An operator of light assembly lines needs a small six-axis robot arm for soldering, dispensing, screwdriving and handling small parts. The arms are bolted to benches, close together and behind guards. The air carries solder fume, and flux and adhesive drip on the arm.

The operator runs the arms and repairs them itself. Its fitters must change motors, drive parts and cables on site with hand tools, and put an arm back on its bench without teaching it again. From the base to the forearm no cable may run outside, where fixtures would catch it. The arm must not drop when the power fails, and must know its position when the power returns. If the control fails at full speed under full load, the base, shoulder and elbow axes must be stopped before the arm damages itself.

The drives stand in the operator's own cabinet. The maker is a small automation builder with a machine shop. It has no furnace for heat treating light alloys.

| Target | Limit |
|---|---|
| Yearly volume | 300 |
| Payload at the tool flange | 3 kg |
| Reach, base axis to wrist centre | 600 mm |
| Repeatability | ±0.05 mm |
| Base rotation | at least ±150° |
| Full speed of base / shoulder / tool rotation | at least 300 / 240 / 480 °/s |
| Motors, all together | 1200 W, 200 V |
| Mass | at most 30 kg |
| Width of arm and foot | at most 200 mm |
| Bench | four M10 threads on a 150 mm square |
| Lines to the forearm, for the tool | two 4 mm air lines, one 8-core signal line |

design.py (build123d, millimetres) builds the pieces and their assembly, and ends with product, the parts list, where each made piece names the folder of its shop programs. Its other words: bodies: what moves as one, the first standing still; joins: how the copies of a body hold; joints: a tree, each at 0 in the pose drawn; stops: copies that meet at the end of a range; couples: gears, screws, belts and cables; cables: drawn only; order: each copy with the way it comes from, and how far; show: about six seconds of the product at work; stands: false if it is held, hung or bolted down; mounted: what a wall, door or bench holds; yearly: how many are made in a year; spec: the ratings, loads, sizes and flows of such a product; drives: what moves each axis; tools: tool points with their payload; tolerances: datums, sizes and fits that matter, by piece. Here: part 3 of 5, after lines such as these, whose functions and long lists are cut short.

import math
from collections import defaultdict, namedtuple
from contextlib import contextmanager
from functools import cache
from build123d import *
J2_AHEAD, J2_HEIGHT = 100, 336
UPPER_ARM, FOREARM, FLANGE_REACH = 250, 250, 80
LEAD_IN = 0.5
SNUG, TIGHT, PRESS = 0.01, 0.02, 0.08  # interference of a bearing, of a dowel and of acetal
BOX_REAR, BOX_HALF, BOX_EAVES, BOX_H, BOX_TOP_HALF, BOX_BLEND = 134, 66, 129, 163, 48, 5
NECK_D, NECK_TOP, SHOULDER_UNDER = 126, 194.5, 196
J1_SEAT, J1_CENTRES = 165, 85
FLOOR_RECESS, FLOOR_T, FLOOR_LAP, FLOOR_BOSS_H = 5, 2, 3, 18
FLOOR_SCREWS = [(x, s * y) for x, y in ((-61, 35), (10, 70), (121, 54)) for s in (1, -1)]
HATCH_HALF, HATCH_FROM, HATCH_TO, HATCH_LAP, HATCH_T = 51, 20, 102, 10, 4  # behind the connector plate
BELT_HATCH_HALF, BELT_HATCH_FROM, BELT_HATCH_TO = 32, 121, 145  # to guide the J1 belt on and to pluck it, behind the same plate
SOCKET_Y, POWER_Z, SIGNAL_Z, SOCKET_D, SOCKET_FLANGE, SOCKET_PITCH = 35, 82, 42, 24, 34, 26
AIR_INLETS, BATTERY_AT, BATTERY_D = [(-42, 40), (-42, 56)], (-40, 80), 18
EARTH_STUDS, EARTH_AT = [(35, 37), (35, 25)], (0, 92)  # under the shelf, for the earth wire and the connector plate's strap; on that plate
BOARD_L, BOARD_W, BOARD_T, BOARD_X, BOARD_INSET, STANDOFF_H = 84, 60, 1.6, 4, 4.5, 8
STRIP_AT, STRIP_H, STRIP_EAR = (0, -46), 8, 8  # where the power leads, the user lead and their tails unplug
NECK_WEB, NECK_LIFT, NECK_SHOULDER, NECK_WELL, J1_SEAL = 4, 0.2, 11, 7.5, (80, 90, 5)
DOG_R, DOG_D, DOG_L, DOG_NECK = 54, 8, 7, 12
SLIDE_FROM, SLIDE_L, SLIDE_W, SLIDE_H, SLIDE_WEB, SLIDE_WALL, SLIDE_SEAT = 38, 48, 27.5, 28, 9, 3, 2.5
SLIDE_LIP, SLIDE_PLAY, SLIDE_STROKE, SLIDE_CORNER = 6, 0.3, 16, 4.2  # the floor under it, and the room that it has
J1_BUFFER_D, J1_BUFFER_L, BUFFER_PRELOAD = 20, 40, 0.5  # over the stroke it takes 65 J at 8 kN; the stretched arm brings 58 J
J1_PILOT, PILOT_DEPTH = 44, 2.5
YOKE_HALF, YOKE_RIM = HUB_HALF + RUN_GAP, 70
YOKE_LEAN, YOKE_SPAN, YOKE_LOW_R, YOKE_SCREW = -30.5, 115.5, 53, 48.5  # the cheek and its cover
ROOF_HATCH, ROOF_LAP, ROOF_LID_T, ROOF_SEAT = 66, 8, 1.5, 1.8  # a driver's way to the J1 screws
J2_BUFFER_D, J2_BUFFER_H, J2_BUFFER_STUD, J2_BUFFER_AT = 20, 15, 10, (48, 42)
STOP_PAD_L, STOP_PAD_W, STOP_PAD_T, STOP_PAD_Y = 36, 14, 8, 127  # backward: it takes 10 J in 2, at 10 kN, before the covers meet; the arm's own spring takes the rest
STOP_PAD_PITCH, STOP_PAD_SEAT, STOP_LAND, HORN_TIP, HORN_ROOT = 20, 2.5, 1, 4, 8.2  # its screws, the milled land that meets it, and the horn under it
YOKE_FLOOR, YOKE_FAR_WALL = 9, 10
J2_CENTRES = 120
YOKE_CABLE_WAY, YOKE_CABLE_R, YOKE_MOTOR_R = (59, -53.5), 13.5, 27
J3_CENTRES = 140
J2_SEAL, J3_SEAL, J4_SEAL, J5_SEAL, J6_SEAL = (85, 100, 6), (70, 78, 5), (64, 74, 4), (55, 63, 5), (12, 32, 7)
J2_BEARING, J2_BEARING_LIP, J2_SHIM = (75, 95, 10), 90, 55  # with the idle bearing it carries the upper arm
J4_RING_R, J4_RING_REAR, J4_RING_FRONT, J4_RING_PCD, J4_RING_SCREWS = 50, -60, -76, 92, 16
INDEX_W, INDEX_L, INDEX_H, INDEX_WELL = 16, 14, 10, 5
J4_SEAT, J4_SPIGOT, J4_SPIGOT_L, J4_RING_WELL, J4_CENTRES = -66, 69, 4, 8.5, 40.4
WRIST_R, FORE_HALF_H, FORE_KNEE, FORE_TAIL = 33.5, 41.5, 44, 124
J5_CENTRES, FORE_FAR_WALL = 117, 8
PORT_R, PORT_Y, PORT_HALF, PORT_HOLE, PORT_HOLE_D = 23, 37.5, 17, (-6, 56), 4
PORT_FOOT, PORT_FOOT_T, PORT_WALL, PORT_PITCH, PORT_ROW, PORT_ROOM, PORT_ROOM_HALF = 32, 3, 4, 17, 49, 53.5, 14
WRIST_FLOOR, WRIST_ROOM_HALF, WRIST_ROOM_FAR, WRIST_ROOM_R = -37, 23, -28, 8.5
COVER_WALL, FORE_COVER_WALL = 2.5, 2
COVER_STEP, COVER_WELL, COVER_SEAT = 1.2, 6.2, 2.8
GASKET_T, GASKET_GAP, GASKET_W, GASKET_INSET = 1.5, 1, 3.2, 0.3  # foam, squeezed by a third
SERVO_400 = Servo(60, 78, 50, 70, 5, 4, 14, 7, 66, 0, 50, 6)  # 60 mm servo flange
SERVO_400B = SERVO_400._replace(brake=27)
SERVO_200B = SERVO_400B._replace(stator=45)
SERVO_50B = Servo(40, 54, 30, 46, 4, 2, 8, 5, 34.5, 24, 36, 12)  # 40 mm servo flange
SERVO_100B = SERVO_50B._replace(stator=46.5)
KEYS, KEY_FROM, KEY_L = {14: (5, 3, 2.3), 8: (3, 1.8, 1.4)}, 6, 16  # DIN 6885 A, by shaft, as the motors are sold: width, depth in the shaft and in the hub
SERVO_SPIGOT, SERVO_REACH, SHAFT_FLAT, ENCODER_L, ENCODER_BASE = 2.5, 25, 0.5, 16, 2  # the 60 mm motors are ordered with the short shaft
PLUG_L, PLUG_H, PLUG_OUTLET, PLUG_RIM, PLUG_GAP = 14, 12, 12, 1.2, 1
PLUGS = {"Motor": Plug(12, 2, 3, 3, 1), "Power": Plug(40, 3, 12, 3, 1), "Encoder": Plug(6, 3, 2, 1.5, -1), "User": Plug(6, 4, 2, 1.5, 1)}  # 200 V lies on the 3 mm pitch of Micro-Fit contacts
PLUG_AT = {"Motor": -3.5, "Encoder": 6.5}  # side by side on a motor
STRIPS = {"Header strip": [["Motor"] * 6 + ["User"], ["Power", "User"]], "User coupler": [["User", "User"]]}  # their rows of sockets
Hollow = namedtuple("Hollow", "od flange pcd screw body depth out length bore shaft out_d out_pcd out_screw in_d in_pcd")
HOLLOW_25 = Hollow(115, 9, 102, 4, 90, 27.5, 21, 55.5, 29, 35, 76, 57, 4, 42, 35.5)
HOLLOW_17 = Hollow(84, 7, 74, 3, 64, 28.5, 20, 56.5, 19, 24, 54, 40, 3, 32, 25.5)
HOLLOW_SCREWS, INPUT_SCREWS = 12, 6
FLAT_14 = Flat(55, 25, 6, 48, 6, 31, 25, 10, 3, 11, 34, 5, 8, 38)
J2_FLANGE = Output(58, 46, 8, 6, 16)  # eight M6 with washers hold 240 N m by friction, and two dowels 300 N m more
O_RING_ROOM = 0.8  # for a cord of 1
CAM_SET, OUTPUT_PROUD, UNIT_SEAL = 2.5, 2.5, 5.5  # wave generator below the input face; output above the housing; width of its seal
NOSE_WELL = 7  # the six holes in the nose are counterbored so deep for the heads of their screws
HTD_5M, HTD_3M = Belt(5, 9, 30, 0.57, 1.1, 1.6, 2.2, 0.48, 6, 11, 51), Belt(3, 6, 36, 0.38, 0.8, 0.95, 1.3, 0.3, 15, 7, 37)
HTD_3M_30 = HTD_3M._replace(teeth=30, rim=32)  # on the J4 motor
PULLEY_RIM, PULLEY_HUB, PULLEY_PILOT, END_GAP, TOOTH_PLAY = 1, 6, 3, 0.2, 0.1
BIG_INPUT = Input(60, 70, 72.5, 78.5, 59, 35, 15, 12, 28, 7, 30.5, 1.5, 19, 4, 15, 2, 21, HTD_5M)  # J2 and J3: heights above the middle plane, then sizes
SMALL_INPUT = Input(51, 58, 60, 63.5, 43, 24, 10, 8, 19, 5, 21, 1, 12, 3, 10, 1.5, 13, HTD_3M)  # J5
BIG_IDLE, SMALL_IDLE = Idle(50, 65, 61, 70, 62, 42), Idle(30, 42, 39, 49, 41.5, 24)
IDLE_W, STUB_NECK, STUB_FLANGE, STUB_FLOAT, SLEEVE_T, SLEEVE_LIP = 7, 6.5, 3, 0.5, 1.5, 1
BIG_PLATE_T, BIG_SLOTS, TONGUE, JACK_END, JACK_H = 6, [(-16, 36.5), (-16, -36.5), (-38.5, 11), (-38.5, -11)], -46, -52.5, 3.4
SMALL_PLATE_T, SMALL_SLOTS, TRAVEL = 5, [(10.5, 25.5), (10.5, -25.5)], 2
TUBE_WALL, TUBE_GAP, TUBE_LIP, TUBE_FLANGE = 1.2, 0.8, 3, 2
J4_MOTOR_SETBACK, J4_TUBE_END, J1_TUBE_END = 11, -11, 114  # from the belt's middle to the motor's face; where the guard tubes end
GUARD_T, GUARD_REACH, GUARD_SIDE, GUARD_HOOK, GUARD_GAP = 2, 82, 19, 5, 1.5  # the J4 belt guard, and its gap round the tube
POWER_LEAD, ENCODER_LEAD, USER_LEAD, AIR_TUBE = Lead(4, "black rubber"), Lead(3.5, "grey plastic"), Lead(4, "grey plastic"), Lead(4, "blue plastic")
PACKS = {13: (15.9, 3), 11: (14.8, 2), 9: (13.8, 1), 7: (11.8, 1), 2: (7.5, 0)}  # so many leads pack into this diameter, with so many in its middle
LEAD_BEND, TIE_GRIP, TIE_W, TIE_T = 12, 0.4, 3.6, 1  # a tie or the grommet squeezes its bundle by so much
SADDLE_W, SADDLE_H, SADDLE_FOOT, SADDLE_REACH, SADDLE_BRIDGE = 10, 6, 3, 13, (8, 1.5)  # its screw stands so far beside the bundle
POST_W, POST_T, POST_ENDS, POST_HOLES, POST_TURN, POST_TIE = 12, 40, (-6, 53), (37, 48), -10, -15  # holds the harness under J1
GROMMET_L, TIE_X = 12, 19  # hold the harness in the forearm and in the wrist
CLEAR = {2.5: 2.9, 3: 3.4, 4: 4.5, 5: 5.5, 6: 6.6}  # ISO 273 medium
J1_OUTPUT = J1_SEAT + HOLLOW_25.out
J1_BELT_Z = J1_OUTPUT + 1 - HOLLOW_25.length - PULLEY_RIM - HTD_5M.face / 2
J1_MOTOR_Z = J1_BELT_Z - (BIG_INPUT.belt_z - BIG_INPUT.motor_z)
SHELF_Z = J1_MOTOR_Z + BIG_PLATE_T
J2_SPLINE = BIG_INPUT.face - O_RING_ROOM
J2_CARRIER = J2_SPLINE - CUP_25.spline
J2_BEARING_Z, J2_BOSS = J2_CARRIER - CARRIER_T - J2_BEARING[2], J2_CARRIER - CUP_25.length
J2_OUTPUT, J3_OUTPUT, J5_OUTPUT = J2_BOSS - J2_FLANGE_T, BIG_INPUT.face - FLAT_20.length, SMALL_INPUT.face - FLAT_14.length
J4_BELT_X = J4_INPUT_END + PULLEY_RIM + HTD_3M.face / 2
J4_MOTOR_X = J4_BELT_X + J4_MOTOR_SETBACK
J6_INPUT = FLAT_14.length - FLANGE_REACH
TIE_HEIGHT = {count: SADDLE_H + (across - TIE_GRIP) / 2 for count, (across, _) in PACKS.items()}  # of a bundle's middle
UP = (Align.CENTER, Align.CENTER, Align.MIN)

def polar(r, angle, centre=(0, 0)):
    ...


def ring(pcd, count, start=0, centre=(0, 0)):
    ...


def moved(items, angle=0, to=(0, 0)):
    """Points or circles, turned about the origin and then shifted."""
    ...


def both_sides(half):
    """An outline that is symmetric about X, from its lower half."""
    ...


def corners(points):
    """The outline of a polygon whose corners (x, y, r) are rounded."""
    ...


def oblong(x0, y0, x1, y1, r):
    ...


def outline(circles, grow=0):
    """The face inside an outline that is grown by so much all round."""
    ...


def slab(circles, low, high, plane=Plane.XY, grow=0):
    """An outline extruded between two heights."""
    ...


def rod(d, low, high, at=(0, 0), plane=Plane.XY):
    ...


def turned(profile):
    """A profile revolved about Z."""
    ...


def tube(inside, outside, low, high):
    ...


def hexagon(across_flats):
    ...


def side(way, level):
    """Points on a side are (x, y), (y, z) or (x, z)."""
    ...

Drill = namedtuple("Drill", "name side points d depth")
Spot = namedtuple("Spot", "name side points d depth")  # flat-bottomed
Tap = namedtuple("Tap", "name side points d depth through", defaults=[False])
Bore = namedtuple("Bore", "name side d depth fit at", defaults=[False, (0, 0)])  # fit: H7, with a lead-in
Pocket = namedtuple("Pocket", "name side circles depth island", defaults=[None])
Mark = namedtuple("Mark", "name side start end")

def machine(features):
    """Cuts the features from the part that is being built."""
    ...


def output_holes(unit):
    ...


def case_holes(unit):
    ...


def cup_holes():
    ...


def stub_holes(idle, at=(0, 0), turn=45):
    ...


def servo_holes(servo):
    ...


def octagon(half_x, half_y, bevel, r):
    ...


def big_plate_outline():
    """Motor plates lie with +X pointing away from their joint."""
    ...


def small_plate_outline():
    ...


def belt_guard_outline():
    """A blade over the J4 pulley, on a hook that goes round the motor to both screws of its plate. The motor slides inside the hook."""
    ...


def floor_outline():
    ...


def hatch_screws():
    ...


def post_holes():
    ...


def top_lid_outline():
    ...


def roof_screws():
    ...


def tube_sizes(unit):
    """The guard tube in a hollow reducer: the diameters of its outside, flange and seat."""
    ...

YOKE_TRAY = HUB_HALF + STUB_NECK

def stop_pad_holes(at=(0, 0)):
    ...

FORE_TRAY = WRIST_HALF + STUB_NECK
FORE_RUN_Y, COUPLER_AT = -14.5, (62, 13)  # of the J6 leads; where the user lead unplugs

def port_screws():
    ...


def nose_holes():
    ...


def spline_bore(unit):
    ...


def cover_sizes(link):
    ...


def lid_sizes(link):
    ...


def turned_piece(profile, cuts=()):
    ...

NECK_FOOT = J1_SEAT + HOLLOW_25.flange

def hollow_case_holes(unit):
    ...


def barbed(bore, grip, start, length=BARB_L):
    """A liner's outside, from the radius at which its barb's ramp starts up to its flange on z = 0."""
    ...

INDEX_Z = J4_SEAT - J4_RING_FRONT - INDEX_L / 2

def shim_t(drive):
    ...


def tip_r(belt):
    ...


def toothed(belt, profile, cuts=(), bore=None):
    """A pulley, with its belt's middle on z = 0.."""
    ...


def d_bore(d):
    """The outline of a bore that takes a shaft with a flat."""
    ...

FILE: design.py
def harness_bush_profile():
    """Lines the harness's way out of the yoke.."""
    r, inside, grip = YOKE_CABLE_R, YOKE_CABLE_R - SLEEVE_T, YOKE_TRAY - YOKE_HALF
    end = -grip - YOKE_FAR_WALL - 0.5
    return [(inside, end, 0.6), (r - 0.2, end, 0.4), *barbed(2 * r, grip, r - 0.2), (r + 1.5, 0), (r + 1.5, SLEEVE_LIP), (inside, SLEEVE_LIP, 1)]


def make_harness_bush():
    return turned_piece(harness_bush_profile())


def j6_spacer_profile(stock=0):
    """From the shoulder of the J6 motor's shaft to the wave generator."""
    low, high, r, track = SERVO_SPIGOT + 0.5, WRIST_FLOOR - J6_INPUT + CAM_SET, SERVO_50B.shaft / 2 + 0.05, J6_SEAL[0] / 2 + stock
    return [(r, low), (track, low, 0.3 + stock), (track, high, LEAD_IN + stock), (r, high)]


def make_j6_spacer():
    return turned_piece(j6_spacer_profile())


# ======== Small pieces from bar
def index_outline():
    """Under the J4 ring, in the ring's coordinates."""
    foot = J4_RING_R + INDEX_H
    return corners(both_sides([(J4_RING_R - 3, -INDEX_W / 2, 0), (foot, -INDEX_W / 2, 1)]))


def index_cuts():
    under, at = side("+X", J4_RING_R + INDEX_H), [(0, INDEX_Z)]
    return [
        Spot("well for the screw", under, at, 10, INDEX_WELL),
        Drill("screw", under.down(INDEX_WELL), at, CLEAR[4], INDEX_H - INDEX_WELL + 0.5),
        Mark("J4 zero mark", side("+Z", INDEX_Z + INDEX_L / 2), (J4_RING_R - 1, 0), (J4_RING_R + INDEX_H - 4, 0)),
    ]


def make_index_block():
    low, high = INDEX_Z - INDEX_L / 2, INDEX_Z + INDEX_L / 2
    with BuildPart() as part:
        add(slab(index_outline(), low, high))
        add(rod(2 * J4_RING_R, low, high), mode=Mode.SUBTRACT)
        machine(index_cuts())
    return part.part


DOG_FROM = -SLIDE_LIP - 1


def slide_outline():
    """The dog stands on the origin, and the slide lies on z = 0."""
    return oblong(SLIDE_FROM - DOG_R, -SLIDE_L / 2, SLIDE_FROM - DOG_R + SLIDE_W, SLIDE_L / 2, 0.5)


def slide_cuts():
    rear, low, high, web = side("+X", SLIDE_FROM - DOG_R + SLIDE_W), SLIDE_WALL, SLIDE_H - SLIDE_WALL, SLIDE_WEB / 2 + SLIDE_SEAT
    troughs = [oblong(web, low, SLIDE_L / 2 + 5, high, SLIDE_CORNER), oblong(-SLIDE_L / 2 - 5, low, -web, high, SLIDE_CORNER)]
    seats = [Bore("seat of a buffer", side(way, s * (web + SLIDE_CORNER)), J1_BUFFER_D, SLIDE_SEAT + SLIDE_CORNER, False, (0, SLIDE_H / 2)) for way, s in (("+Y", 1), ("-Y", -1))]
    return [*(Pocket("trough for a buffer", rear, trough, SLIDE_W - SLIDE_WALL) for trough in troughs), *seats]


def make_j1_stop_slide():
    """Greased. Each buffer is seated in the web, and has room to swell in its trough.."""
    with BuildPart() as part:
        add([slab(slide_outline(), 0, SLIDE_H), rod(DOG_NECK, DOG_FROM, 0), rod(DOG_D, DOG_FROM - DOG_L, DOG_FROM)])
        machine(slide_cuts())
    return part.part


def post_cuts():
    return [Drill("screws to the base", side("-Z", -POST_T / 2), post_holes(), CLEAR[4], POST_T), Tap("tie saddle", side("+Y", -TIE_HEIGHT[13]), [(SADDLE_REACH, POST_TIE)], 4, POST_W, True)]


def make_harness_post():
    """Holds a tie low on the J1 axis, so that the twist of the harness doesn't reach the sockets.."""
    with BuildPart() as part:
        add(slab(oblong(POST_ENDS[0], -TIE_HEIGHT[13] - POST_W, POST_ENDS[1], -TIE_HEIGHT[13], 0), -POST_T / 2, POST_T / 2))
        machine(post_cuts())
    return part.part


def port_outline():
    """The arch on top of the forearm, with its two feet."""
    foot, blend = FORE_HALF_H + PORT_FOOT_T, 4.5
    hollow = math.sqrt((PORT_R + blend) ** 2 - (foot + blend - PORT_Y) ** 2)
    half = [(PORT_FOOT, FORE_HALF_H, 0), (PORT_FOOT - 1, foot - 1, 1), (hollow, foot + blend, -blend)]
    return moved([*half, (0, PORT_Y, PORT_R), *[(-x, y, r) for x, y, r in half[::-1]]], 0, (FORE_TAIL, 0))


def port_holes():
    """The two air unions have one face of the arch, and the user socket has the other to itself.."""
    return {"+Z": [(FORE_TAIL + s * PORT_PITCH / 2, PORT_ROW) for s in (-1, 1)], "-Z": [(FORE_TAIL, PORT_ROW)]}


def port_cuts():
    under, half = side("-Y", FORE_HALF_H), PORT_HALF - PORT_WALL
    return [
        Pocket("room for the fittings", under, oblong(FORE_TAIL - PORT_ROOM_HALF, -half, FORE_TAIL + PORT_ROOM_HALF, half, 1.7), PORT_ROOM - FORE_HALF_H),
        Drill("screws", under, port_screws(), CLEAR[3], PORT_FOOT_T + 0.5),
        Tap("air unions", side("+Z", PORT_HALF), port_holes()["+Z"], 8, PORT_WALL + 0.5, True),
        Tap("user socket", side("-Z", -PORT_HALF), port_holes()["-Z"], 8, PORT_WALL + 0.5, True),
        Spot("hole in the arch", side("+Z", PORT_HALF), [(FORE_TAIL + PORT_HOLE[0], PORT_HOLE[1])], PORT_HOLE_D, PORT_WALL - 1),
    ]


def make_user_port():
    with BuildPart() as part:
        add(slab(port_outline(), -PORT_HALF, PORT_HALF))
        machine(port_cuts())
    return part.part


# ======== Plates. Each lies on z = 0: an outline, openings, and holes that are machined afterwards.
Plate = namedtuple("Plate", "circles t openings cuts")


def holes(points, d):
    return [[(*p, d / 2)] for p in points]


def board_holes():
    return [(sx * (BOARD_L / 2 - BOARD_INSET), sy * (BOARD_W / 2 - BOARD_INSET)) for sx in (1, -1) for sy in (1, -1)]


def row_length(row):
    return sum(PLUGS[kind].width + PLUG_GAP for kind in row)


def strip_holes(name):
    return ring(row_length(STRIPS[name][0]) + STRIP_EAR, 2)


def standoff_places():
    return moved(board_holes(), 0, (BOARD_X, 0)) + moved(strip_holes("Header strip"), 0, STRIP_AT)


def socket_centres():
    return [(SOCKET_Y, POWER_Z), (SOCKET_Y, SIGNAL_Z)]


def socket_holes(at=(0, 0)):
    return ring(SOCKET_PITCH * math.sqrt(2), 4, 45, at)


def motor_plate(circles, t, servo, slots):
    top = side("+Z", t)
    cuts = [Bore("motor pilot", top, servo.spigot, t + 0.5, True), Tap("motor screws", top, servo_holes(servo), servo.screw, t, True)]
    return Plate(circles, t, [[(x - TRAVEL, y, CLEAR[4] / 2), (x + TRAVEL, y, CLEAR[4] / 2)] for x, y in slots], cuts)


def plate_sizes(name):
    if name == "bottom":
        standoffs = Drill("clinch standoffs", side("+Z", FLOOR_T), standoff_places(), 4.2, FLOOR_T)
        return Plate([(x, y, r - 0.5) for x, y, r in floor_outline()], FLOOR_T, holes(FLOOR_SCREWS, CLEAR[4]), [standoffs])
    if name == "connector":
        top = side("+Z", HATCH_T)
        cuts = [Tap("socket screws", top, [p for at in socket_centres() for p in socket_holes(at)], 3, HATCH_T, True), Tap("air inlets", top, AIR_INLETS, 8, HATCH_T, True), Tap("earth screw", top, [EARTH_AT], 4, HATCH_T, True)]
        openings = holes(hatch_screws(), CLEAR[3]) + holes(socket_centres(), SOCKET_D + 0.4) + holes([BATTERY_AT], BATTERY_D + 0.4)
        half = [(HATCH_HALF + HATCH_LAP, HATCH_FROM - HATCH_LAP, 5), (HATCH_HALF + HATCH_LAP, BELT_HATCH_FROM, 5), (BELT_HATCH_HALF + HATCH_LAP + 2, BELT_HATCH_TO + HATCH_LAP, 5)]
        return Plate(corners(half + [(-y, z, r) for y, z, r in half[::-1]]), HATCH_T, openings, cuts)
    if name == "top":
        return Plate(top_lid_outline(), ROOF_LID_T, holes(roof_screws(), CLEAR[3]), [])
    if name == "belt guard":
        tube_hole = holes([(-J4_CENTRES, 0)], tube_sizes(HOLLOW_17)[0] + 2 * GUARD_GAP)
        return Plate(belt_guard_outline(), GUARD_T, holes(SMALL_SLOTS, CLEAR[4]) + tube_hole, [])
    if name == "small motor":
        return motor_plate(small_plate_outline(), SMALL_PLATE_T, SERVO_50B, SMALL_SLOTS)
    large = motor_plate(big_plate_outline(), BIG_PLATE_T, SERVO_400, BIG_SLOTS)
    return large._replace(cuts=[*large.cuts, Tap("jack screw", side("-X", TONGUE), [(0, JACK_H)], 3, 11)])


def plate(name):
    p = plate_sizes(name)
    with BuildPart() as part:
        add(slab(p.circles, 0, p.t))
        add([slab(opening, 0, p.t) for opening in p.openings], mode=Mode.SUBTRACT)
        machine(p.cuts)
    return part.part


def make_bottom_plate():
    return plate("bottom")


def make_connector_plate():
    return plate("connector")


def make_shoulder_top_lid():
    return plate("top")


def make_large_motor_plate():
    return plate("large motor")


def make_small_motor_plate():
    return plate("small motor")


def make_j4_belt_guard():
    """Keeps the harness's loose coil off the J4 pulley and belt.."""
    return plate("belt guard")


def make_battery_board():
    """Joins the six encoder leads to the cabinet's, and feeds them from the back-up cell.."""
    with BuildPart() as part:
        Box(BOARD_L, BOARD_W, BOARD_T, align=UP)
        with Locations(*board_holes()):
            Hole(1.6)
    return part.part


def hollow_reducer(unit, which):
    """A closed strain wave unit with a hollow input shaft. Its flange seats on z = 0 and its output looks up."""
    low, top, gap = unit.out + 1 - unit.length, unit.out - PILOT_DEPTH - 0.5, 0.05
    body, out, shaft = unit.body / 2, unit.out_d / 2, unit.shaft / 2
    with BuildPart() as part:
        if which == "housing":
            add(turned([(shaft + gap, -unit.depth), (body, -unit.depth, 0.8), (body, 0), (unit.od / 2, 0), (unit.od / 2, unit.flange), (body, unit.flange), (body, top, 0.8),
                        (out + gap, top), (out + gap, 10), (out + 2 + gap, 10), (out + 2 + gap, 2), (shaft + gap, 2)]))
            machine([Drill("screws", side("+Z", unit.flange), hollow_case_holes(unit), CLEAR[unit.screw], unit.flange)])
        elif which == "output":
            add(turned([(shaft + 0.5, 2 + gap), (out + 2, 2 + gap), (out + 2, 10 - gap), (out, 10 - gap), (out, unit.out, LEAD_IN), (shaft + 0.5, unit.out)]))
            machine(unit_taps(unit, which))
        else:
            add(turned([(unit.bore / 2, low), (unit.in_d / 2, low, 0.3), (unit.in_d / 2, -unit.depth - gap), (shaft, -unit.depth - gap), (shaft, unit.out + 1, LEAD_IN), (unit.bore / 2, unit.out + 1)]))
            machine(unit_taps(unit, which))
    return part.part


def unit_taps(unit, which, nose=False):
    """The tapped holes in a part of a housed reducer."""
    if isinstance(unit, Hollow):
        return {"output": [Tap("", side("+Z", unit.out), ring(unit.out_pcd, HOLLOW_SCREWS, 15), unit.out_screw, 8, True)],
                "input shaft": [Tap("", side("-Z", unit.out + 1 - unit.length), ring(unit.in_pcd, INPUT_SCREWS), 3, 5, True)]}.get(which, [])
    return {"flexspline": [Tap("", side("-Z", -unit.length), output_holes(unit), unit.out_screw, 2 * unit.out_screw, True)],
            "circular spline": [] if nose else [Tap("", side("+Z", 0), case_holes(unit), 3, min(unit.spline, 8), True)]}.get(which, [])


def wave_generator(unit):
    with BuildPart() as part:
        add(rod(unit.cam, -CAM_SET - unit.cam_w, -CAM_SET))
        add(tube(unit.shaft + 8, unit.cam - 10, -CAM_SET - unit.cam_w / 2, 0), mode=Mode.SUBTRACT)
        add(slab(d_bore(unit.shaft), -CAM_SET - unit.cam_w, 0), mode=Mode.SUBTRACT)
    return part.part


def cup_set(unit, which):
    """The circular spline or the flexspline of J2, at their heights in the shoulder."""
    r, bore, spigot, cup, floor = unit.od / 2, spline_bore(unit) / 2, unit.spigot / 2, unit.cam / 2, J2_BOSS + unit.boss_t
    with BuildPart() as part:
        if which == "circular spline":
            low = J2_CARRIER - unit.spigot_l
            add(turned([(bore, low), (spigot, low, 0.3), (spigot, J2_CARRIER), (r, J2_CARRIER, 0.3), (r, J2_SPLINE, 0.3), (bore, J2_SPLINE)]))
            machine([Drill("", side("+Z", J2_SPLINE), case_holes(unit), CLEAR[4], unit.spline)])
        else:
            add(turned([(unit.bore / 2, J2_BOSS), (unit.boss / 2, J2_BOSS), (unit.boss / 2, floor - 0.8), (cup + 0.8, floor - 0.8), (cup + 0.8, J2_SPLINE - 1),
                        (cup + 0.05, J2_SPLINE - 1), (cup + 0.05, floor), (unit.bore / 2, floor)]))
            machine([Drill("", side("+Z", floor), cup_holes(), CLEAR[6], unit.boss_t)])
    return part.part


def flat_reducer(unit, which, nose=False):
    """A housed strain wave unit. Its input face lies on z = 0 and its output looks down. The nose is screwed on from the front."""
    r, out, cup, gap = unit.od / 2, unit.out_d / 2, unit.cam / 2, 0.05
    face, end, web = -unit.length, OUTPUT_PROUD - unit.length, 2 * unit.out_screw + 2 - unit.length
    race, seal = max(out + 4, cup + 2), end + 3.5
    with BuildPart() as part:
        if which == "circular spline":
            add(turned([(spline_bore(unit) / 2, -unit.spline), (r, -unit.spline, 0.3), (r, 0, 0.3), (spline_bore(unit) / 2, 0)]))
            add(tube(unit.o_ring - 0.3, unit.o_ring + 2.3, -O_RING_ROOM, 0), mode=Mode.SUBTRACT)
        elif which == "bearing housing":
            add(turned([(out + UNIT_SEAL, end), (r, end, LEAD_IN), (r, -unit.spline, 0.3), (cup + 1.3, -unit.spline), (cup + 1.3, web + gap), (race + gap, web + gap),
                        (race + gap, seal + 0.5 - gap), (out + 1, seal + 0.5 - gap), (out + 1, seal), (out + UNIT_SEAL, seal)]))
        elif which == "seal":
            add(turned([(out - 0.25, seal - 1), (out + 1.5, end + 1), (out + 2.5, end + 1), (out + 2.5, end + 1.8), (out + UNIT_SEAL - 1, end + 1.8), (out + UNIT_SEAL - 1, end + 0.5), (out + UNIT_SEAL + 0.25, end + 0.5), (out + UNIT_SEAL + 0.25, seal), (out + 1, seal)]))
        elif which == "flexspline":
            add(turned([(unit.bore / 2, face, 0.3), (out, face, 0.3), (out, seal + 0.5), (race, seal + 0.5), (race, web), (cup + 0.8, web), (cup + 0.8, -2), (cup + gap, -2), (cup + gap, web + 0.5), (unit.bore / 2, web + 0.5)]))
        else:
            add(wave_generator(unit))
        machine(unit_taps(unit, which, nose))
        if nose and which in ("circular spline", "bearing housing"):
            machine([Drill("", side("-Z", end), nose_holes(), 2.7, unit.length), Spot("", side("-Z", end), nose_holes(), 4.6, NOSE_WELL)])
        if nose and which in ("bearing housing", "flexspline"):  # the J6 zero marks
            machine([Mark("", side("-Y", -r), (0, end), (0, end + 6)) if which == "bearing housing" else Mark("", side("-Y", -out), (0, face), (0, end - 0.5))])
    return part.part


def servo_outline(servo):
    return octagon(servo.frame / 2, servo.frame / 2, servo.frame - (servo.pcd / 2 - 0.85 * servo.screw - 0.4) * math.sqrt(2), 2)


def servo_rear(servo):
    """The height of the face that a motor's sockets stand on."""
    return -servo.flange - servo.stator - servo.brake - ENCODER_BASE


def servo_motor(servo, which):
    """An AC servo motor. Its flange lies on z = 0, its shaft points up, and its sockets are on +X."""
    back, rear, core, tail = -servo.flange - servo.stator, servo_rear(servo), 0.52 * servo.frame, 0.6 * servo.shaft
    with BuildPart() as part:
        if which == "stator":
            Box(servo.frame, servo.frame, servo.flange, align=(Align.CENTER, Align.CENTER, Align.MAX))
            add(rod(servo.corners, back, 0), mode=Mode.INTERSECT)
            add([slab(servo_outline(servo), back, -servo.flange), turned([(0, 0), (servo.spigot / 2, 0), (servo.spigot / 2, SERVO_SPIGOT, 0.3), (0, SERVO_SPIGOT)])])
            add([rod(core + 1, back, -servo.flange - 2), rod(servo.shaft + 3.1, back, SERVO_SPIGOT)], mode=Mode.SUBTRACT)
            machine([Drill("", side("+Z", 0), servo_holes(servo), CLEAR[servo.screw], servo.flange)])
        elif which == "brake":
            add(slab(servo_outline(servo), back - servo.brake, back, grow=-0.2))
            add(rod(tail + 0.1, rear, back), mode=Mode.SUBTRACT)
        elif which == "encoder":
            add(rod(servo.cap, rear - ENCODER_L + ENCODER_BASE, rear))
            chamfer(part.edges().sort_by(Axis.Z)[0], 1.5)
            split(bisect_by=Plane.YZ.offset(servo.flat - 0.3), keep=Keep.BOTTOM)
            add(slab(servo_outline(servo), rear, rear + ENCODER_BASE))
            add([Pos(servo.flat, y, rear) * plug_socket(kind) for kind, y in PLUG_AT.items()])
            add(rod(tail + 0.1, rear - 4.5, rear + ENCODER_BASE), mode=Mode.SUBTRACT)
        else:
            neck, r = servo.shaft / 2 + 1.5, servo.shaft / 2
            add(turned([(0, rear - 4), (tail / 2, rear - 4), (tail / 2, back + 0.1), (core / 2, back + 0.1), (core / 2, -servo.flange - 2.1), (neck, -servo.flange - 2.1),
                        (neck, SERVO_SPIGOT + 0.5), (r, SERVO_SPIGOT + 0.5), (r, SERVO_REACH, 0.3), (0, SERVO_REACH)]))
            add(slab(oblong(r - SHAFT_FLAT, -r, 2 * r, r, 0), 5, SERVO_REACH), mode=Mode.SUBTRACT)
            add(shaft_key(servo, -TIGHT / 2), mode=Mode.SUBTRACT)
            machine(rotor_taps(servo))
    return part.part


def rotor_taps(servo):
    return [Tap("", side("+Z", SERVO_REACH), [(0, 0)], servo.screw - 1, 7, True)]


def shaft_key(servo, grow=0):
    """Lies on the shaft's +Y, a quarter turn from its flat."""
    width, depth, _ = KEYS[servo.shaft]
    floor = servo.shaft / 2 - depth
    return slab([(0, KEY_FROM + width / 2, width / 2), (0, KEY_FROM + KEY_L - width / 2, width / 2)], -floor, -floor - width, Plane.XZ, grow)


def plug_socket(kind, tight=0):
    """Each contact has a bore of its own, and one corner is cut off as a key."""
    p = PLUGS[kind]
    end, half, key = PLUG_RIM + p.rows * p.pitch + 0.6, p.ways * p.pitch / 2 + 0.3, 0.4 * p.pitch
    points = [(PLUG_RIM, tight - half), (end, tight - half), (end, half - key), (end - key, half - tight), (PLUG_RIM, half - tight)]
    with BuildPart() as part:
        add(slab([(x, p.keyed * y, 0) for x, y in points[::p.keyed]], -5, 0))
        with Locations(((PLUG_RIM + end) / 2, 0, -5)), GridLocations(p.pitch, p.pitch, p.rows, p.ways):
            Box(p.pitch / 3, p.pitch / 3, 4, align=UP, mode=Mode.SUBTRACT)
    return part.part


def plug(kind):
    """Its latch isn't drawn"""
    half = PLUGS[kind].width / 2
    with BuildPart() as part:
        add(slab(oblong(0, -half, PLUG_L, half, 1), -PLUG_H, 0))
        add(plug_socket(kind, TIGHT), mode=Mode.SUBTRACT)
    return part.part


def strip_sockets(name):
    """The kind and the place of each socket, row by row."""
    rows, found = STRIPS[name], []
    for n, row in enumerate(rows):
        y = (len(rows) / 2 - n) * (PLUG_L + PLUG_GAP) - PLUG_GAP / 2
        for k, kind in enumerate(row):
            x = row_length(row[:k]) + (row_length([kind]) - row_length(row)) / 2
            found.append((kind, Pos(x, y, STRIP_H) * Rot(0, 0, -90) * Rot(180, 0, 0)))
    return found


def socket_strip(name):
    """A through connector: each contact goes on to one of another socket."""
    half_l, half_w = row_length(STRIPS[name][0]) / 2, len(STRIPS[name]) * (PLUG_L + PLUG_GAP) / 2
    with BuildPart() as part:
        add([slab(oblong(-half_l - STRIP_EAR, -5, half_l + STRIP_EAR, 5, 3), 0, BOARD_T), slab(oblong(-half_l, -half_w, half_l, half_w, 1.5), 0, STRIP_H)])
        add([place * plug_socket(kind) for kind, place in strip_sockets(name)])
        add([rod(CLEAR[3], 0, BOARD_T, at) for at in strip_holes(name)], mode=Mode.SUBTRACT)
    return part.part


def hub_side(drive):
    """A motor pulley's hub points to the motor (-1) where there is room, and otherwise away from it."""
    return -1 if drive.belt_z - drive.motor_z > J4_MOTOR_SETBACK else 1


def motor_pulley_taps(drive):
    """One set screw bears on the flat and one on the key."""
    belt, hub = drive.pulley, 0.3 * drive.pulley.rim
    at = [(0, hub_side(drive) * (belt.face / 2 + PULLEY_RIM + PULLEY_HUB / 2))]
    return [Tap("", side(way, hub), at, drive.servo.screw - 1, hub - drive.servo.shaft / 2 + 1, True) for way in ("+X", "+Y")]


def motor_pulley(drive, open_end=False):
    """Keyed, and seated on the shoulder of the motor's shaft. J1's has no flange at its free end, so that it slides into its belt."""
    belt, bore, (width, _, depth) = drive.pulley, drive.servo.shaft / 2, KEYS[drive.servo.shaft]
    half, rim, hub, foot = belt.face / 2, belt.rim / 2, 0.3 * belt.rim, drive.motor_z + SERVO_SPIGOT + 0.5 - drive.belt_z
    edge = half + PULLEY_RIM
    end = [(bore, edge)] if hub_side(drive) < 0 else [(hub, edge), (hub, edge + PULLEY_HUB, 0.3), (bore, edge + PULLEY_HUB)]
    top = [(tip_r(belt), half, LEAD_IN), (bore, half)] if open_end else [(tip_r(belt), half), (rim, half), (rim, edge), *end]
    profile = [(bore, foot, 0.3), (hub, foot, 0.3), (hub, -edge), (rim, -edge), (rim, -half), (tip_r(belt), -half), *top]
    return toothed(belt, profile, motor_pulley_taps(drive), slab(oblong(-width / 2, 0, width / 2, bore + depth, 0), foot, SERVO_REACH))


def belt_path(drive):
    """The pitch radii of the driven and the driving pulley, the slant of the spans, and half the belt's length."""
    big, small = (tip_r(belt) + belt.land for belt in (drive.belt, drive.pulley))
    slant = math.asin((big - small) / drive.centres)
    return big, small, slant, big * (math.pi / 2 + slant) + drive.centres * math.cos(slant) + small * (math.pi / 2 - slant)


def timing_belt(drive):
    """Round the joint's pulley at the origin and the motor's on +X."""
    belt, (big, small, slant, half_loop) = drive.belt, belt_path(drive)
    wrap, span, count = big * (math.pi / 2 + slant), drive.centres * math.cos(slant), round(2 * half_loop / belt.pitch)

    def point(s, h):
        if s > half_loop:
            x, y = point(2 * half_loop - s, h)
            return x, -y
        if s < wrap:
            return polar(big + h, 180 - math.degrees(s / big))
        if s < wrap + span:
            return moved([(s - wrap, big + h)], -math.degrees(slant))[0]
        return polar(small + h, math.degrees((half_loop - s) / small), (drive.centres, 0))

    r, high = belt.groove - TOOTH_PLAY, belt.depth - TOOTH_PLAY
    tooth = [(r + 0.8 * belt.tip, 0), (r, belt.tip), (0.82 * r, high - 0.43 * r), (0.33 * r, high - 0.06 * r)]
    tooth = [(-u, v) for u, v in tooth] + tooth[::-1]
    inside = [point((k + 0.5) * 2 * half_loop / count + u, -belt.land - v) for k in range(count) for u, v in tooth]
    with BuildPart() as part:
        back = outline([(0, 0, big + belt.back), (drive.centres, 0, small + belt.back)])
        extrude(Face(back.outer_wire(), [Wire.make_polygon(inside)]), belt.width / 2, both=True)
    return part.part


def bearing_ring(bore, outside, width, which, flange=0, lip=0):
    """A ring of a sealed ball bearing that stands on z = 0; a flanged one has its flange on top."""
    middle = bore / 2 + 0.32 * (outside - bore) / 2
    if which == "inner ring":
        return turned([(bore / 2, 0, 0.2), (middle, 0), (middle, width), (bore / 2, width, 0.2)])
    rim = [(outside / 2, width - lip), (flange / 2, width - lip), (flange / 2, width)] if lip else [(outside / 2, width, 0.3)]
    race = outside / 2 - 0.3 * (outside - bore) / 2
    return turned([(middle + 0.03, 0.3), (race, 0.3), (race, 0), (outside / 2, 0, 0.3), *rim, (race, width), (race, width - 0.3), (middle + 0.03, width - 0.3)])


def input_bearing(drive, which):
    return bearing_ring(drive.journal, drive.bearing, drive.width, which, drive.flange, drive.lip)


def shim_ring(drive):
    """One lies between the inner rings, picked so that the end screw clamps past the balls, and one under the pulley."""
    return tube(drive.journal + 0.04, drive.shim, 0, shim_t(drive))


def idle_bearing(idle, which):
    return bearing_ring(idle.journal, idle.bearing, IDLE_W, which)


def j2_bearing(which):
    return bearing_ring(*J2_BEARING, which)

def make_j1_buffer():
    return turned([(0, 0), (J1_BUFFER_D / 2, 0, LEAD_IN), (J1_BUFFER_D / 2, J1_BUFFER_L, LEAD_IN), (0, J1_BUFFER_L)])


def make_j2_buffer():
    """Bonded to a steel washer with a stud."""
    return turned([(0, -J2_BUFFER_STUD), (3, -J2_BUFFER_STUD, 0.6), (3, 0), (J2_BUFFER_D / 2, 0), (J2_BUFFER_D / 2, J2_BUFFER_H, 1.5), (0, J2_BUFFER_H)])


def make_j2_stop_pad():
    top = side("+Z", STOP_PAD_T)
    with BuildPart() as part:
        Box(STOP_PAD_L, STOP_PAD_W, STOP_PAD_T, align=UP)
        machine([Drill("", top, stop_pad_holes(), CLEAR[3], STOP_PAD_T), Spot("", top, stop_pad_holes(), 6, STOP_PAD_T - STOP_PAD_SEAT)])
    return part.part


def lip_seal(shaft, outside, width):
    """Its back lies on z = 0 and its lip points down."""
    r, h = shaft / 2, (outside - shaft) / 2
    shape = [(1, 0), (1, 0.9), (0.93, 1), (0.74, 1), (0.72, 0.28), (0.4, 0.28), (0.42, 0.9), (0.2, 0.92), (0, 0.75), (0, 0.65), (0.18, 0.28), (0.2, 0)]
    return turned([(r + a * h, -b * width) for a, b in shape])


def o_ring(bore):
    with BuildPart() as part:
        Torus(bore / 2 + 0.5, 0.5)
    return part.part


def sealing_cap(d, width):
    """Rubber-covered steel cup; its closed face lies on z = 0."""
    return turned([(0, 0), (d / 2, 0), (d / 2, -width, 0.4), (d / 2 - 1.2, -width), (d / 2 - 1.2, -1), (0, -1)])


def make_tie_saddle():
    """The bundle runs along X; the screw stands on +Y. The tie passes under the bridge."""
    half, (span, t) = SADDLE_W / 2, SADDLE_BRIDGE
    with BuildPart() as part:
        add(slab([(-half, -span / 2, 0), (half, -span / 2, 0), (0, SADDLE_REACH, half)], 0, SADDLE_FOOT))
        Box(SADDLE_W, span, SADDLE_H, align=UP)
        add(slab(oblong(-TIE_W / 2 - 0.5, SADDLE_FOOT, TIE_W / 2 + 0.5, SADDLE_H - t, 0), -span, span, Plane.XZ), mode=Mode.SUBTRACT)
        add(rod(CLEAR[4], 0, SADDLE_FOOT, (0, SADDLE_REACH)), mode=Mode.SUBTRACT)
    return part.part


def tie(loop, plane):
    """Drawn tight round an outline; its head isn't drawn"""
    with BuildPart() as part:
        add(slab(loop, -TIE_W / 2, TIE_W / 2, plane, TIE_T))
        add(slab(loop, -TIE_W / 2, TIE_W / 2, plane), mode=Mode.SUBTRACT)
    return part.part


def bundle_tie(count):
    """Round so many leads and the bridge of their saddle."""
    span, t = SADDLE_BRIDGE
    bridge = [(s * span / 2, SADDLE_H - t + 0.3, 0.3) for s in (-1, 1)]
    return tie([*bridge, (0, TIE_HEIGHT[count], TIE_HEIGHT[count] - SADDLE_H)], Plane.YZ)


def make_cable_tie():
    """Holds the J6 motor's two leads to its brake."""
    body = [(x, y, r - 0.2) for x, y, r in servo_outline(SERVO_50B) if x < SERVO_50B.frame / 2 - 3]
    leads = [(SERVO_50B.flat + PLUG_OUTLET, y, (lead.d - TIE_GRIP) / 2) for y, lead in zip(PLUG_AT.values(), (POWER_LEAD, ENCODER_LEAD))]
    return tie(sorted(body + leads, key=lambda circle: math.atan2(circle[1], circle[0])), Plane.XY)


def make_harness_grommet():
    """Split, and pressed into the J4 tube round the leads; its mouth is flared."""
    r, bore = tube_sizes(HOLLOW_17)[0] / 2 - TUBE_WALL + 0.1, (PACKS[7][0] - TIE_GRIP) / 2
    return turned([(bore, -GROMMET_L, 0.4), (r, -GROMMET_L, 0.4), (r, -1), (r + 1, 0), (r + 3, 0), (r + 3, 1), (r + 1, 1), (r - 0.5, -1), (bore, -5)])


SOCKET_TAIL, FITTING_TAIL, HOLDER_TAIL, HOLDER_NOSE, TAG_T = 12, 10, 56, 3, 1
CELL_FOOT, HOLDER_FLOOR = -49.5, 1.5 - HOLDER_TAIL
SPRING_D, SPRING_WIRE, SPRING_FREE = 10, 0.6, 17  # four working coils, fitted 5 long: 4 N on the cell


def flange_socket(key):
    """A 37-way circular receptacle; its key stands at an angle of its own, so that power and signal can't be swapped."""
    with BuildPart() as part:
        add([slab(oblong(-SOCKET_FLANGE / 2, -SOCKET_FLANGE / 2, SOCKET_FLANGE / 2, SOCKET_FLANGE / 2, 4), 0, 2), rod(SOCKET_D, -SOCKET_TAIL, 15)])
        add(rod(SOCKET_D - 3, 6, 15), mode=Mode.SUBTRACT)
        add(rod(2, 6, 14, polar(SOCKET_D / 2 - 1.5, key)))
        add([rod(1, 6, 12, at) for n in (1, 2, 3) for at in ring(5.4 * n, 6 * n)] + [rod(1, 6, 12)])
        add([rod(CLEAR[3], 0, 2, at) for at in socket_holes()], mode=Mode.SUBTRACT)
    return part.part


def make_air_bulkhead():
    """Push-in union for 4 mm tube, M8 x 0.75, with a round body: a key turns it from inside."""
    return turned([(1.25, -4), (2, -4), (2, -FITTING_TAIL), (4, -FITTING_TAIL, 0.4), (4, 0), (4.75, 0), (4.75, 4, 0.4), (3, 4), (3, 5), (4, 5), (4, 6), (2, 6), (2, 0), (1.25, 0)])


def make_user_socket():
    """M8 circular socket, eight ways, sold with loose leads. Their contacts pass the tapped hole, and then click into a user plug."""
    with BuildPart() as part:
        add(turned([(0, -FITTING_TAIL), (4, -FITTING_TAIL, 0.4), (4, 0), (4.75, 0), (4.75, 6, 0.4), (4, 6), (4, 1), (2.7, 1), (2.7, 5.5), (0, 5.5)]))
        add([rod(0.7, 2, 6, at) for at in [(0, 0), *ring(3.6, 7)]], mode=Mode.SUBTRACT)
    return part.part


def battery_holder(which):
    """A panel holder for one AA cell, M18 x 1, whose cap unscrews from outside. Its contact spring then pushes the cell 10 out."""
    r = BATTERY_D / 2
    with BuildPart() as part:
        if which == "body":
            add(turned([(0, -HOLDER_TAIL), (r, -HOLDER_TAIL, 0.5), (r, 0), (r + 2, 0), (r + 2, HOLDER_NOSE, 0.5), (8, HOLDER_NOSE), (8, -1), (7.4, -1), (7.4, HOLDER_FLOOR), (0, HOLDER_FLOOR)]))
            add(rod(SPRING_D - 2 * SPRING_WIRE, HOLDER_FLOOR, HOLDER_FLOOR + 1.5))  # holds the spring's end coil
        elif which == "spring":
            add(tube(SPRING_D - 2 * SPRING_WIRE, SPRING_D, HOLDER_FLOOR, CELL_FOOT))
        elif which == "nut":
            add(slab(moved(hexagon(BATTERY_D + 3), 30), -HATCH_T - 3, -HATCH_T) - rod(BATTERY_D, -10, 0))
        else:
            add(turned([(0, 1), (6, 1), (7.4, 1), (7.4, -0.5), (8, -0.5), (8, HOLDER_NOSE), (r + 1, HOLDER_NOSE), (r + 1, HOLDER_NOSE + 2, 0.5), (0, HOLDER_NOSE + 2)]))
            add(slab(oblong(-6, -0.8, 6, 0.8, 0), HOLDER_NOSE + 0.5, HOLDER_NOSE + 2), mode=Mode.SUBTRACT)
    return part.part


def make_cell():
    return turned([(0, 0), (7.25, 0, 0.3), (7.25, 49.5, 0.3), (2.7, 49.5), (2.7, 50.5), (0, 50.5)])


def make_ring_terminal():
    with BuildPart() as part:
        add([slab([(0, 0, 4), (9, 0, 1.5)], 0, TAG_T), rod(4, 7, 14, (0, 2), Plane.YZ)])
        add(rod(4.3, 0, TAG_T), mode=Mode.SUBTRACT)
    return part.part


# ======== Fasteners
HEADS = {"ISO4762": {2.5: (4.5, 2.5, 2), 3: (5.5, 3, 2.5), 4: (7, 4, 3), 5: (8.5, 5, 4), 6: (10, 6, 5)}, "ISO7380": {3: (5.7, 1.65, 2), 4: (7.6, 2.2, 2.5)}}  # across, high, key
WASHER_T = {3: 0.8, 4: 1, 6: 1.6}


def screw(standard, d, length, washer=0):
    """The face that bears on the work lies on z = 0. A captive washer lifts the head."""
    across, high, key = HEADS[standard][d]
    lift = WASHER_T[d] if washer else 0
    crown = [(across / 2, lift + high, d / 12)] if standard == "ISO4762" else [(across / 2, lift + 0.15 * high), (0.4 * across, lift + 0.65 * high), (0.25 * across, lift + high)]
    under = [(washer / 2, 0), (washer / 2, lift), (across / 2, lift)] if washer else [(across / 2, 0)]
    with BuildPart() as part:
        add(turned([(0, lift - length), (d / 2, lift - length, 0.12 * d), (d / 2, 0), *under, *crown, (0, lift + high)]))
        add(slab(hexagon(key), lift + 0.45 * high, lift + high), mode=Mode.SUBTRACT)
    return part.part


def set_screw(d, length):
    with BuildPart() as part:
        add(turned([(0, -length), (d / 2, -length, 0.12 * d), (d / 2, 0), (0, 0)]))
        add(slab(hexagon(d / 2), -d / 2, 0), mode=Mode.SUBTRACT)
    return part.part


def make_jack_screw():
    with BuildPart() as part:
        add([slab(hexagon(5.5), 0, 2), rod(3, -12, 0)])
    return part.part


def nut(d, across_flats, high):
    with BuildPart() as part:
        add(slab(hexagon(across_flats), 0, high))
        Hole(d / 2)
    return part.part


def dowel(d, length):
    return turned([(0, 0), (d / 2, 0, d / 10), (d / 2, length, d / 10), (0, length)])


def make_standoff():
    return tube(3, 4.2, 0, STANDOFF_H)


# ======== Assembly. Each put() places copies, gives them to a body and adds a step to the order.
# Every screw but the earth's goes in with a thread locker that is safe beside ABS and seals the holes that are tapped through. The lids,
# the user port, the fork supports and the base's two plates are screwed down hard on a film of neutral silicone that isn't drawn
BASE = Location()
SHOULDER = Pos(-J2_AHEAD, 0, J2_HEIGHT) * Rot(90, 0, 0)
ELBOW = SHOULDER * Pos(0, UPPER_ARM)
WRIST = ELBOW * Pos(-FOREARM, 0)
FLIP = Rot(180, 0, 0)
J1_UNIT = Pos(0, 0, J1_SEAT)
J4_UNIT = ELBOW * Plane((J4_SEAT, 0, 0), x_dir=(0, -1, 0), z_dir=(-1, 0, 0)).location
J6_UNIT = WRIST * side("+X", J6_INPUT).seat()
Drive = namedtuple("Drive", "carrier link axis centres motor_z belt_z belt pulley servo motor turn")  # axis: Z on the joint, X toward its motor; pulley: the motor's
DRIVES = {
    "J1": Drive("base", "shoulder", BASE, J1_CENTRES, J1_MOTOR_Z, J1_BELT_Z, HTD_5M, HTD_5M, SERVO_400, "J1 motor", 180),
    "J2": Drive("shoulder", "upper arm", SHOULDER * Rot(0, 0, YOKE_LEAN), J2_CENTRES, BIG_INPUT.motor_z, BIG_INPUT.belt_z, HTD_5M, HTD_5M, SERVO_400B, "J2 motor", 0),
    "J3": Drive("upper arm", "elbow", ELBOW * Rot(0, 0, -90), J3_CENTRES, BIG_INPUT.motor_z, BIG_INPUT.belt_z, HTD_5M, HTD_5M, SERVO_200B, "J3 motor", 0),
    "J4": Drive("elbow", "forearm", J4_UNIT, J4_CENTRES, J4_SEAT - J4_MOTOR_X, J4_SEAT - J4_BELT_X, HTD_3M, HTD_3M_30, SERVO_100B, "J4 motor", 180),
    "J5": Drive("forearm", "wrist", WRIST, J5_CENTRES, SMALL_INPUT.motor_z, SMALL_INPUT.belt_z, HTD_3M, HTD_3M, SERVO_50B, "Wrist motor", 0),
    "J6": Drive("wrist", "flange", WRIST * Plane((0, 0, 0), x_dir=(0, 0, -1), z_dir=(-1, 0, 0)).location, 0, -WRIST_FLOOR, 0, None, None, SERVO_50B, "Wrist motor", 0),
}
places, bodies, fasteners, named = defaultdict(list), defaultdict(list), {}, {}
joins, order = [], []
benches = [order]


def point(frame, *xyz):
    return (frame * Pos(*xyz)).position


def pointing(frame, *xyz):
    return point(frame, *xyz) - frame.position


def numbers(vector):
    return [round(v, 4) + 0.0 for v in vector]


def coming(frame, travel):
    return {"from": numbers(pointing(frame, 0, 0, math.copysign(1, travel))), "travel": abs(travel)}


def enter(piece, body, place):
    places[piece].append(place)
    bodies[body].append(f"{piece}-{len(places[piece])}")
    return bodies[body][-1]


def put(piece, body, at, travel=80, along=None, pressed_into=None, snapped_into=None):
    """One step. The copies come down the Z of their place, or of "along"; from below if the travel is negative."""
    spots = at if isinstance(at, list) else [at]
    copies = [enter(piece, body, place) for place in spots]
    benches[-1].append({"put": copies, **coming(along or spots[0], travel)})
    joins.extend([copy, seat, how] for seat, how in ((pressed_into, "press"), (snapped_into, "snap")) if seat for copy in copies)
    return copies[0]


def put_unit(name, parts, travel, along):
    """The parts of a bought unit, as {part: (body, place)}."""
    copies = {part: enter(f"{name} {part}", *where) for part, where in parts.items()}
    benches[-1].append({"put": list(copies.values()), **coming(along, travel)})
    return copies


@contextmanager
def bench(name, along, travel):
    """What is built aside and then goes on as one."""
    benches.append([])
    yield
    steps = benches.pop()
    benches[-1] += [{"group": name, "steps": steps}, {"put": ["@" + name], **coming(along, travel)}]


def screws(standard, d, length, body, frame, face, points, travel=60, washer=0):
    name = {"ISO4762": "Cap screw", "ISO7380": "Button screw"}[standard] + f" M{d:g}x{length}" + " with washer" * bool(washer)
    fasteners[name] = (standard, d, length, washer)
    return put(name, body, [frame * face.seat(at) for at in points], travel)


def motor_place(joint):
    d = DRIVES[joint]
    return d.axis * Pos(d.centres, 0, d.motor_z)


def plug_places(joint):
    d = DRIVES[joint]
    return [motor_place(joint) * Rot(0, 0, d.turn) * Pos(d.servo.flat, y, servo_rear(d.servo)) for y in PLUG_AT.values()]


def put_motor(joint):
    d, face = DRIVES[joint], motor_place(joint)
    parts = {part: (d.carrier, face * Rot(0, 0, d.turn)) for part in ["stator", "encoder"] + ["brake"] * bool(d.servo.brake)}
    named[joint, "motor"] = put_unit(d.motor, {**parts, "rotor": (f"{joint} rotor", face)}, -130, face)


def put_plugs(joint, travel=-60):
    for kind, place in zip(PLUG_AT, plug_places(joint)):
        put(f"{kind} plug", DRIVES[joint].carrier, place, travel, pressed_into=named[joint, "motor"]["encoder"])  # it latches


def put_belt(joint):
    """An endless belt. To change J1's or J4's, the leads that it goes round are unplugged. Slipping it on isn't drawn"""
    d = DRIVES[joint]
    benches[-1].append({"put": [enter(f"{joint} belt", d.carrier, d.axis * Pos(0, 0, d.belt_z))], "in_place": "wound"})


def put_motor_on_plate(joint, from_behind=False, travel=150):
    """The plate is slid toward the joint until the belt is on, and then out again to tension it."""
    d, face = DRIVES[joint], motor_place(joint)
    size, t, slots = ("Large", BIG_PLATE_T, BIG_SLOTS) if d.belt is HTD_5M else ("Small", SMALL_PLATE_T, SMALL_SLOTS)
    plate_place, pulley, grub = face * Pos(0, 0, t) * FLIP if joint == "J1" else face, d.axis * Pos(d.centres, 0, d.belt_z), d.servo.screw - 1
    rotor, shaft, (key, sunk, _) = f"{joint} rotor", d.servo.shaft / 2, KEYS[d.servo.shaft]
    with bench(f"{joint} motor on its plate", face, -travel if from_behind else travel):
        put(f"{size} motor plate", d.carrier, plate_place)
        put_motor(joint)
        screws("ISO4762", d.servo.screw, 12 if size == "Large" else 10, d.carrier, face, side("-Z", -d.servo.flange), servo_holes(d.servo), 130)
        put(f"{size} key", rotor, face, 6, face * side("+Y", 0).seat(), pressed_into=named[joint, "motor"]["rotor"])
        named[joint, "motor pulley"] = put(f"{joint if from_behind else size} motor pulley", rotor, pulley, 40)
        for way, tip in (("+X", shaft - SHAFT_FLAT), ("+Y", shaft - sunk + key)):
            put(f"Set screw M{grub}", rotor, pulley * side(way, tip + 2 * grub).seat(motor_pulley_taps(d)[0].points[0]), 40)
        if size == "Large":
            put("Lock nut", d.carrier, plate_place * side("-X", TONGUE).seat((0, JACK_H)), 20)
            put("Jack screw", d.carrier, plate_place * side("-X", JACK_END + 2).seat((0, JACK_H)), 30)
    if joint != "J4":  # whose screws go in through its belt guard
        screws("ISO4762", 4, 12, d.carrier, face, side("-Z", 0) if from_behind else side("+Z", t), slots, travel, washer=9)


def put_belt_drive(joint, from_behind=False, travel=150):
    put_motor_on_plate(joint, from_behind, travel)
    put_belt(joint)


def put_hollow_reducer(joint, frame):
    d = DRIVES[joint]
    named[joint, "reducer"] = put_unit(f"{joint} reducer", {"housing": (d.carrier, frame), "output": (d.link, frame), "input shaft": (f"{joint} input", frame)}, 80, frame)


def put_hollow_pulley(joint, unit, length, travel):
    d = DRIVES[joint]
    place = d.axis * Pos(0, 0, d.belt_z)
    named[joint, "pulley"] = put(f"{joint} pulley", f"{joint} input", place, -travel)
    screws("ISO4762", 3, length, f"{joint} input", place, side("-Z", -d.belt.face / 2), ring(unit.in_pcd, INPUT_SCREWS), travel)


def put_flat_reducer(joint, unit, frame, cam_frame, travel):
    d = DRIVES[joint]
    parts = {part: (d.carrier, frame) for part in ("circular spline", "bearing housing", "seal")}
    cam_body = f"{joint} input" if d.belt else f"{joint} rotor"
    named[joint, "reducer"] = put_unit(f"{joint} reducer", {**parts, "flexspline": (d.link, frame), "wave generator": (cam_body, cam_frame)}, travel, frame)


def put_o_ring(joint, unit, frame):
    put(f"O-ring {unit.o_ring}", DRIVES[joint].carrier, frame * Pos(0, 0, -O_RING_ROOM / 2), 40)


def put_end_screw(joint, unit, frame, travel, flange=None):
    """Through the bore of the output, or of the flange on it, which is then plugged."""
    d, drive = DRIVES[joint], SMALL_INPUT if unit is FLAT_14 else BIG_INPUT
    screws("ISO7380", drive.screw, 2 * drive.screw, f"{joint} input" if d.belt else f"{joint} rotor", frame, side("-Z", -CAM_SET - unit.cam_w), [(0, 0)], travel, drive.washer)
    bore, face = (J2_FLANGE.bore, J2_OUTPUT - BIG_INPUT.face) if flange else (unit.bore, -unit.length)
    put(f"Bore plug {bore}", d.link, frame * side("-Z", face + 5).seat(), travel, pressed_into=flange or named[joint, "reducer"]["flexspline"])


def put_bearing(name, joint, inner_body, outer_body, place, seat, travel=40):
    rings = put_unit(name, {"inner ring": (inner_body, place), "outer ring": (outer_body, place)}, travel, place)
    joins.append([rings["outer ring"], seat, "press"])


def put_input_bearing(joint, drive, seat, outer, travel=40):
    d, size = DRIVES[joint], "Large" if drive is BIG_INPUT else "Small"
    place = d.axis * (Pos(0, 0, drive.boss + drive.lip - drive.width) if outer else Pos(0, 0, drive.face - drive.lip + drive.width) * FLIP)
    if outer:
        put(f"{size} shim ring", f"{joint} input", place * Pos(0, 0, -shim_t(drive)), travel)
    put_bearing(f"{size} input bearing", joint, f"{joint} input", d.carrier, place, seat, travel)


def put_input_pulley(joint, drive):
    size, body, place = "Large" if drive is BIG_INPUT else "Small", f"{joint} input", DRIVES[joint].axis * Pos(0, 0, drive.belt_z)
    put(f"{size} shim ring", body, DRIVES[joint].axis * Pos(0, 0, drive.boss + drive.lip), 30)
    named[joint, "pulley"] = put(f"{size} input pulley", body, place, 40)
    screws("ISO7380", drive.screw, 2 * drive.screw, body, place, side("+Z", drive.belt.face / 2 - drive.well), [(0, 0)], 30, drive.washer)


def put_idle_bearing(joint, idle, frame, face, seat):
    d = DRIVES[joint]
    put_bearing(f"{'Large' if idle is BIG_IDLE else 'Small'} idle bearing", joint, d.carrier, d.link, frame * side("-Z", IDLE_W - face).seat(), seat)


def put_stub(joint, idle, frame, floor, turn=45):
    size, body, place = "Large" if idle is BIG_IDLE else "Small", DRIVES[joint].carrier, frame * side("-Z", -floor).seat(turn=turn - 45)
    stub = put(f"{size} stub", body, place, 50)
    screws("ISO7380", 3, 8, body, place, side("+Z", STUB_FLANGE), stub_holes(idle), 40)
    put(f"{size} sleeve", body, place * Pos(0, 0, STUB_FLANGE), 50, snapped_into=stub)


def put_tie(piece, body, place, round_what):
    copy = enter(piece, body, place)
    benches[-1].append({"put": [copy], "in_place": "tied"})
    joins.append([copy, round_what, "tie"])


def put_saddle(count, body, frame, face, at, run):
    """A saddle with its screw at that point, and its tie round so many leads."""
    place = frame * face.seat(at, run) * Pos(0, -SADDLE_REACH)
    saddle = put("Tie saddle", body, place, 40)
    screws("ISO7380", 4, 8, body, frame, face.down(-SADDLE_FOOT), [at], 40)
    put_tie(f"Tie for {count} leads", body, place, saddle)


def put_strip(name, body, place):
    strip = put(name, body, place, 30)
    screws("ISO7380", 3, 6, body, place, side("+Z", BOARD_T), strip_holes(name), 30)
    for kind in dict(strip_sockets(name)):
        put(f"{kind} plug", body, [place * at for other, at in strip_sockets(name) if other == kind], -30, pressed_into=strip)


def put_support(name, body, frame, seat, face, dowels, d, length, points, tray):
    put("Dowel", body, [frame * side("-Z", 6.5 - face).seat(at) for at in dowels], 30, pressed_into=seat)
    support = put(name, body, frame, -40)
    screws("ISO4762", d, length, body, frame, side("-Z", -tray), points, 40)
    return support


def put_covers(link, frame):
    c = cover_sizes(link)
    for which, way, s in (("drive", "+Z", 1), ("idle", "-Z", -1)):
        put(f"{link.capitalize()} gasket", link, frame * Pos(0, 0, s * (c.rim + GASKET_GAP / 2) - GASKET_T / 2), s * 40)
        put(f"{link.capitalize()} {which} cover", link, frame, s * 40)
        screws("ISO4762", 3, 10, link, frame, side(way, s * (c.rim + GASKET_GAP + COVER_SEAT)), c.screws, 40)


def put_lid(link, frame, rear):
    place = frame * side("+X", rear).seat()
    put(f"{link.capitalize()} lid", link, place, 40)
    screws("ISO7380", 3, 8, link, place, side("+Z", COVER_WALL), lid_sizes(link)[3], 40)


HATCH = side("+X", BOX_REAR + HATCH_T)
BOARD = Pos(BOARD_X, 0, FLOOR_RECESS - FLOOR_T + STANDOFF_H) * Rot(0, 0, 180)
STRIP = Pos(*STRIP_AT, BOARD.position.Z)
COUPLER = WRIST * side("-Z", -FORE_TRAY).seat(COUPLER_AT, -90)
EARTH_TAGS = [side("-Z", SHELF_Z).seat(at, 180) for at in EARTH_STUDS]
PLATE_TAG = side("-X", BOX_REAR).seat(EARTH_AT)


def build_base():
    put("Base", "base", BASE)
    put_hollow_reducer("J1", J1_UNIT)
    neck = put("Neck ring", "base", Pos(0, 0, NECK_FOOT), 40)
    screws("ISO4762", 4, 20, "base", BASE, side("+Z", NECK_FOOT + NECK_WEB), hollow_case_holes(HOLLOW_25))
    put("J1 seal", "base", Pos(0, 0, NECK_TOP - 0.5), 30, pressed_into=neck)
    flange = put("J1 flange", "shoulder", Pos(0, 0, J1_OUTPUT), 30)
    put("J1 guard tube", "shoulder", Pos(0, 0, SHOULDER_UNDER + PILOT_DEPTH - TUBE_FLANGE), 100, pressed_into=flange)
    put_hollow_pulley("J1", HOLLOW_25, 16, 150)
    # The belt goes up round the J1 pulley, which is open below, and its bight is laid over the shelf. The motor's pulley, which is open above,
    # rises into it while fingers hold the bight open through the belt hatch. The tension is set from below, before the bottom plate goes on.
    put_belt("J1")
    put_motor_on_plate("J1", from_behind=True)
    put_plugs("J1")
    post = Pos(0, 0, SHELF_Z - POST_T / 2) * Rot(0, 0, POST_TURN)
    with bench("harness post", BASE, -130):
        put("Harness post", "base", post)
        put_saddle(13, "base", post, side("+Y", -TIE_HEIGHT[13]), (SADDLE_REACH, POST_TIE), 90)
    screws("ISO4762", 4, 45, "base", post, side("-Z", -POST_T / 2), post_holes(), 130)
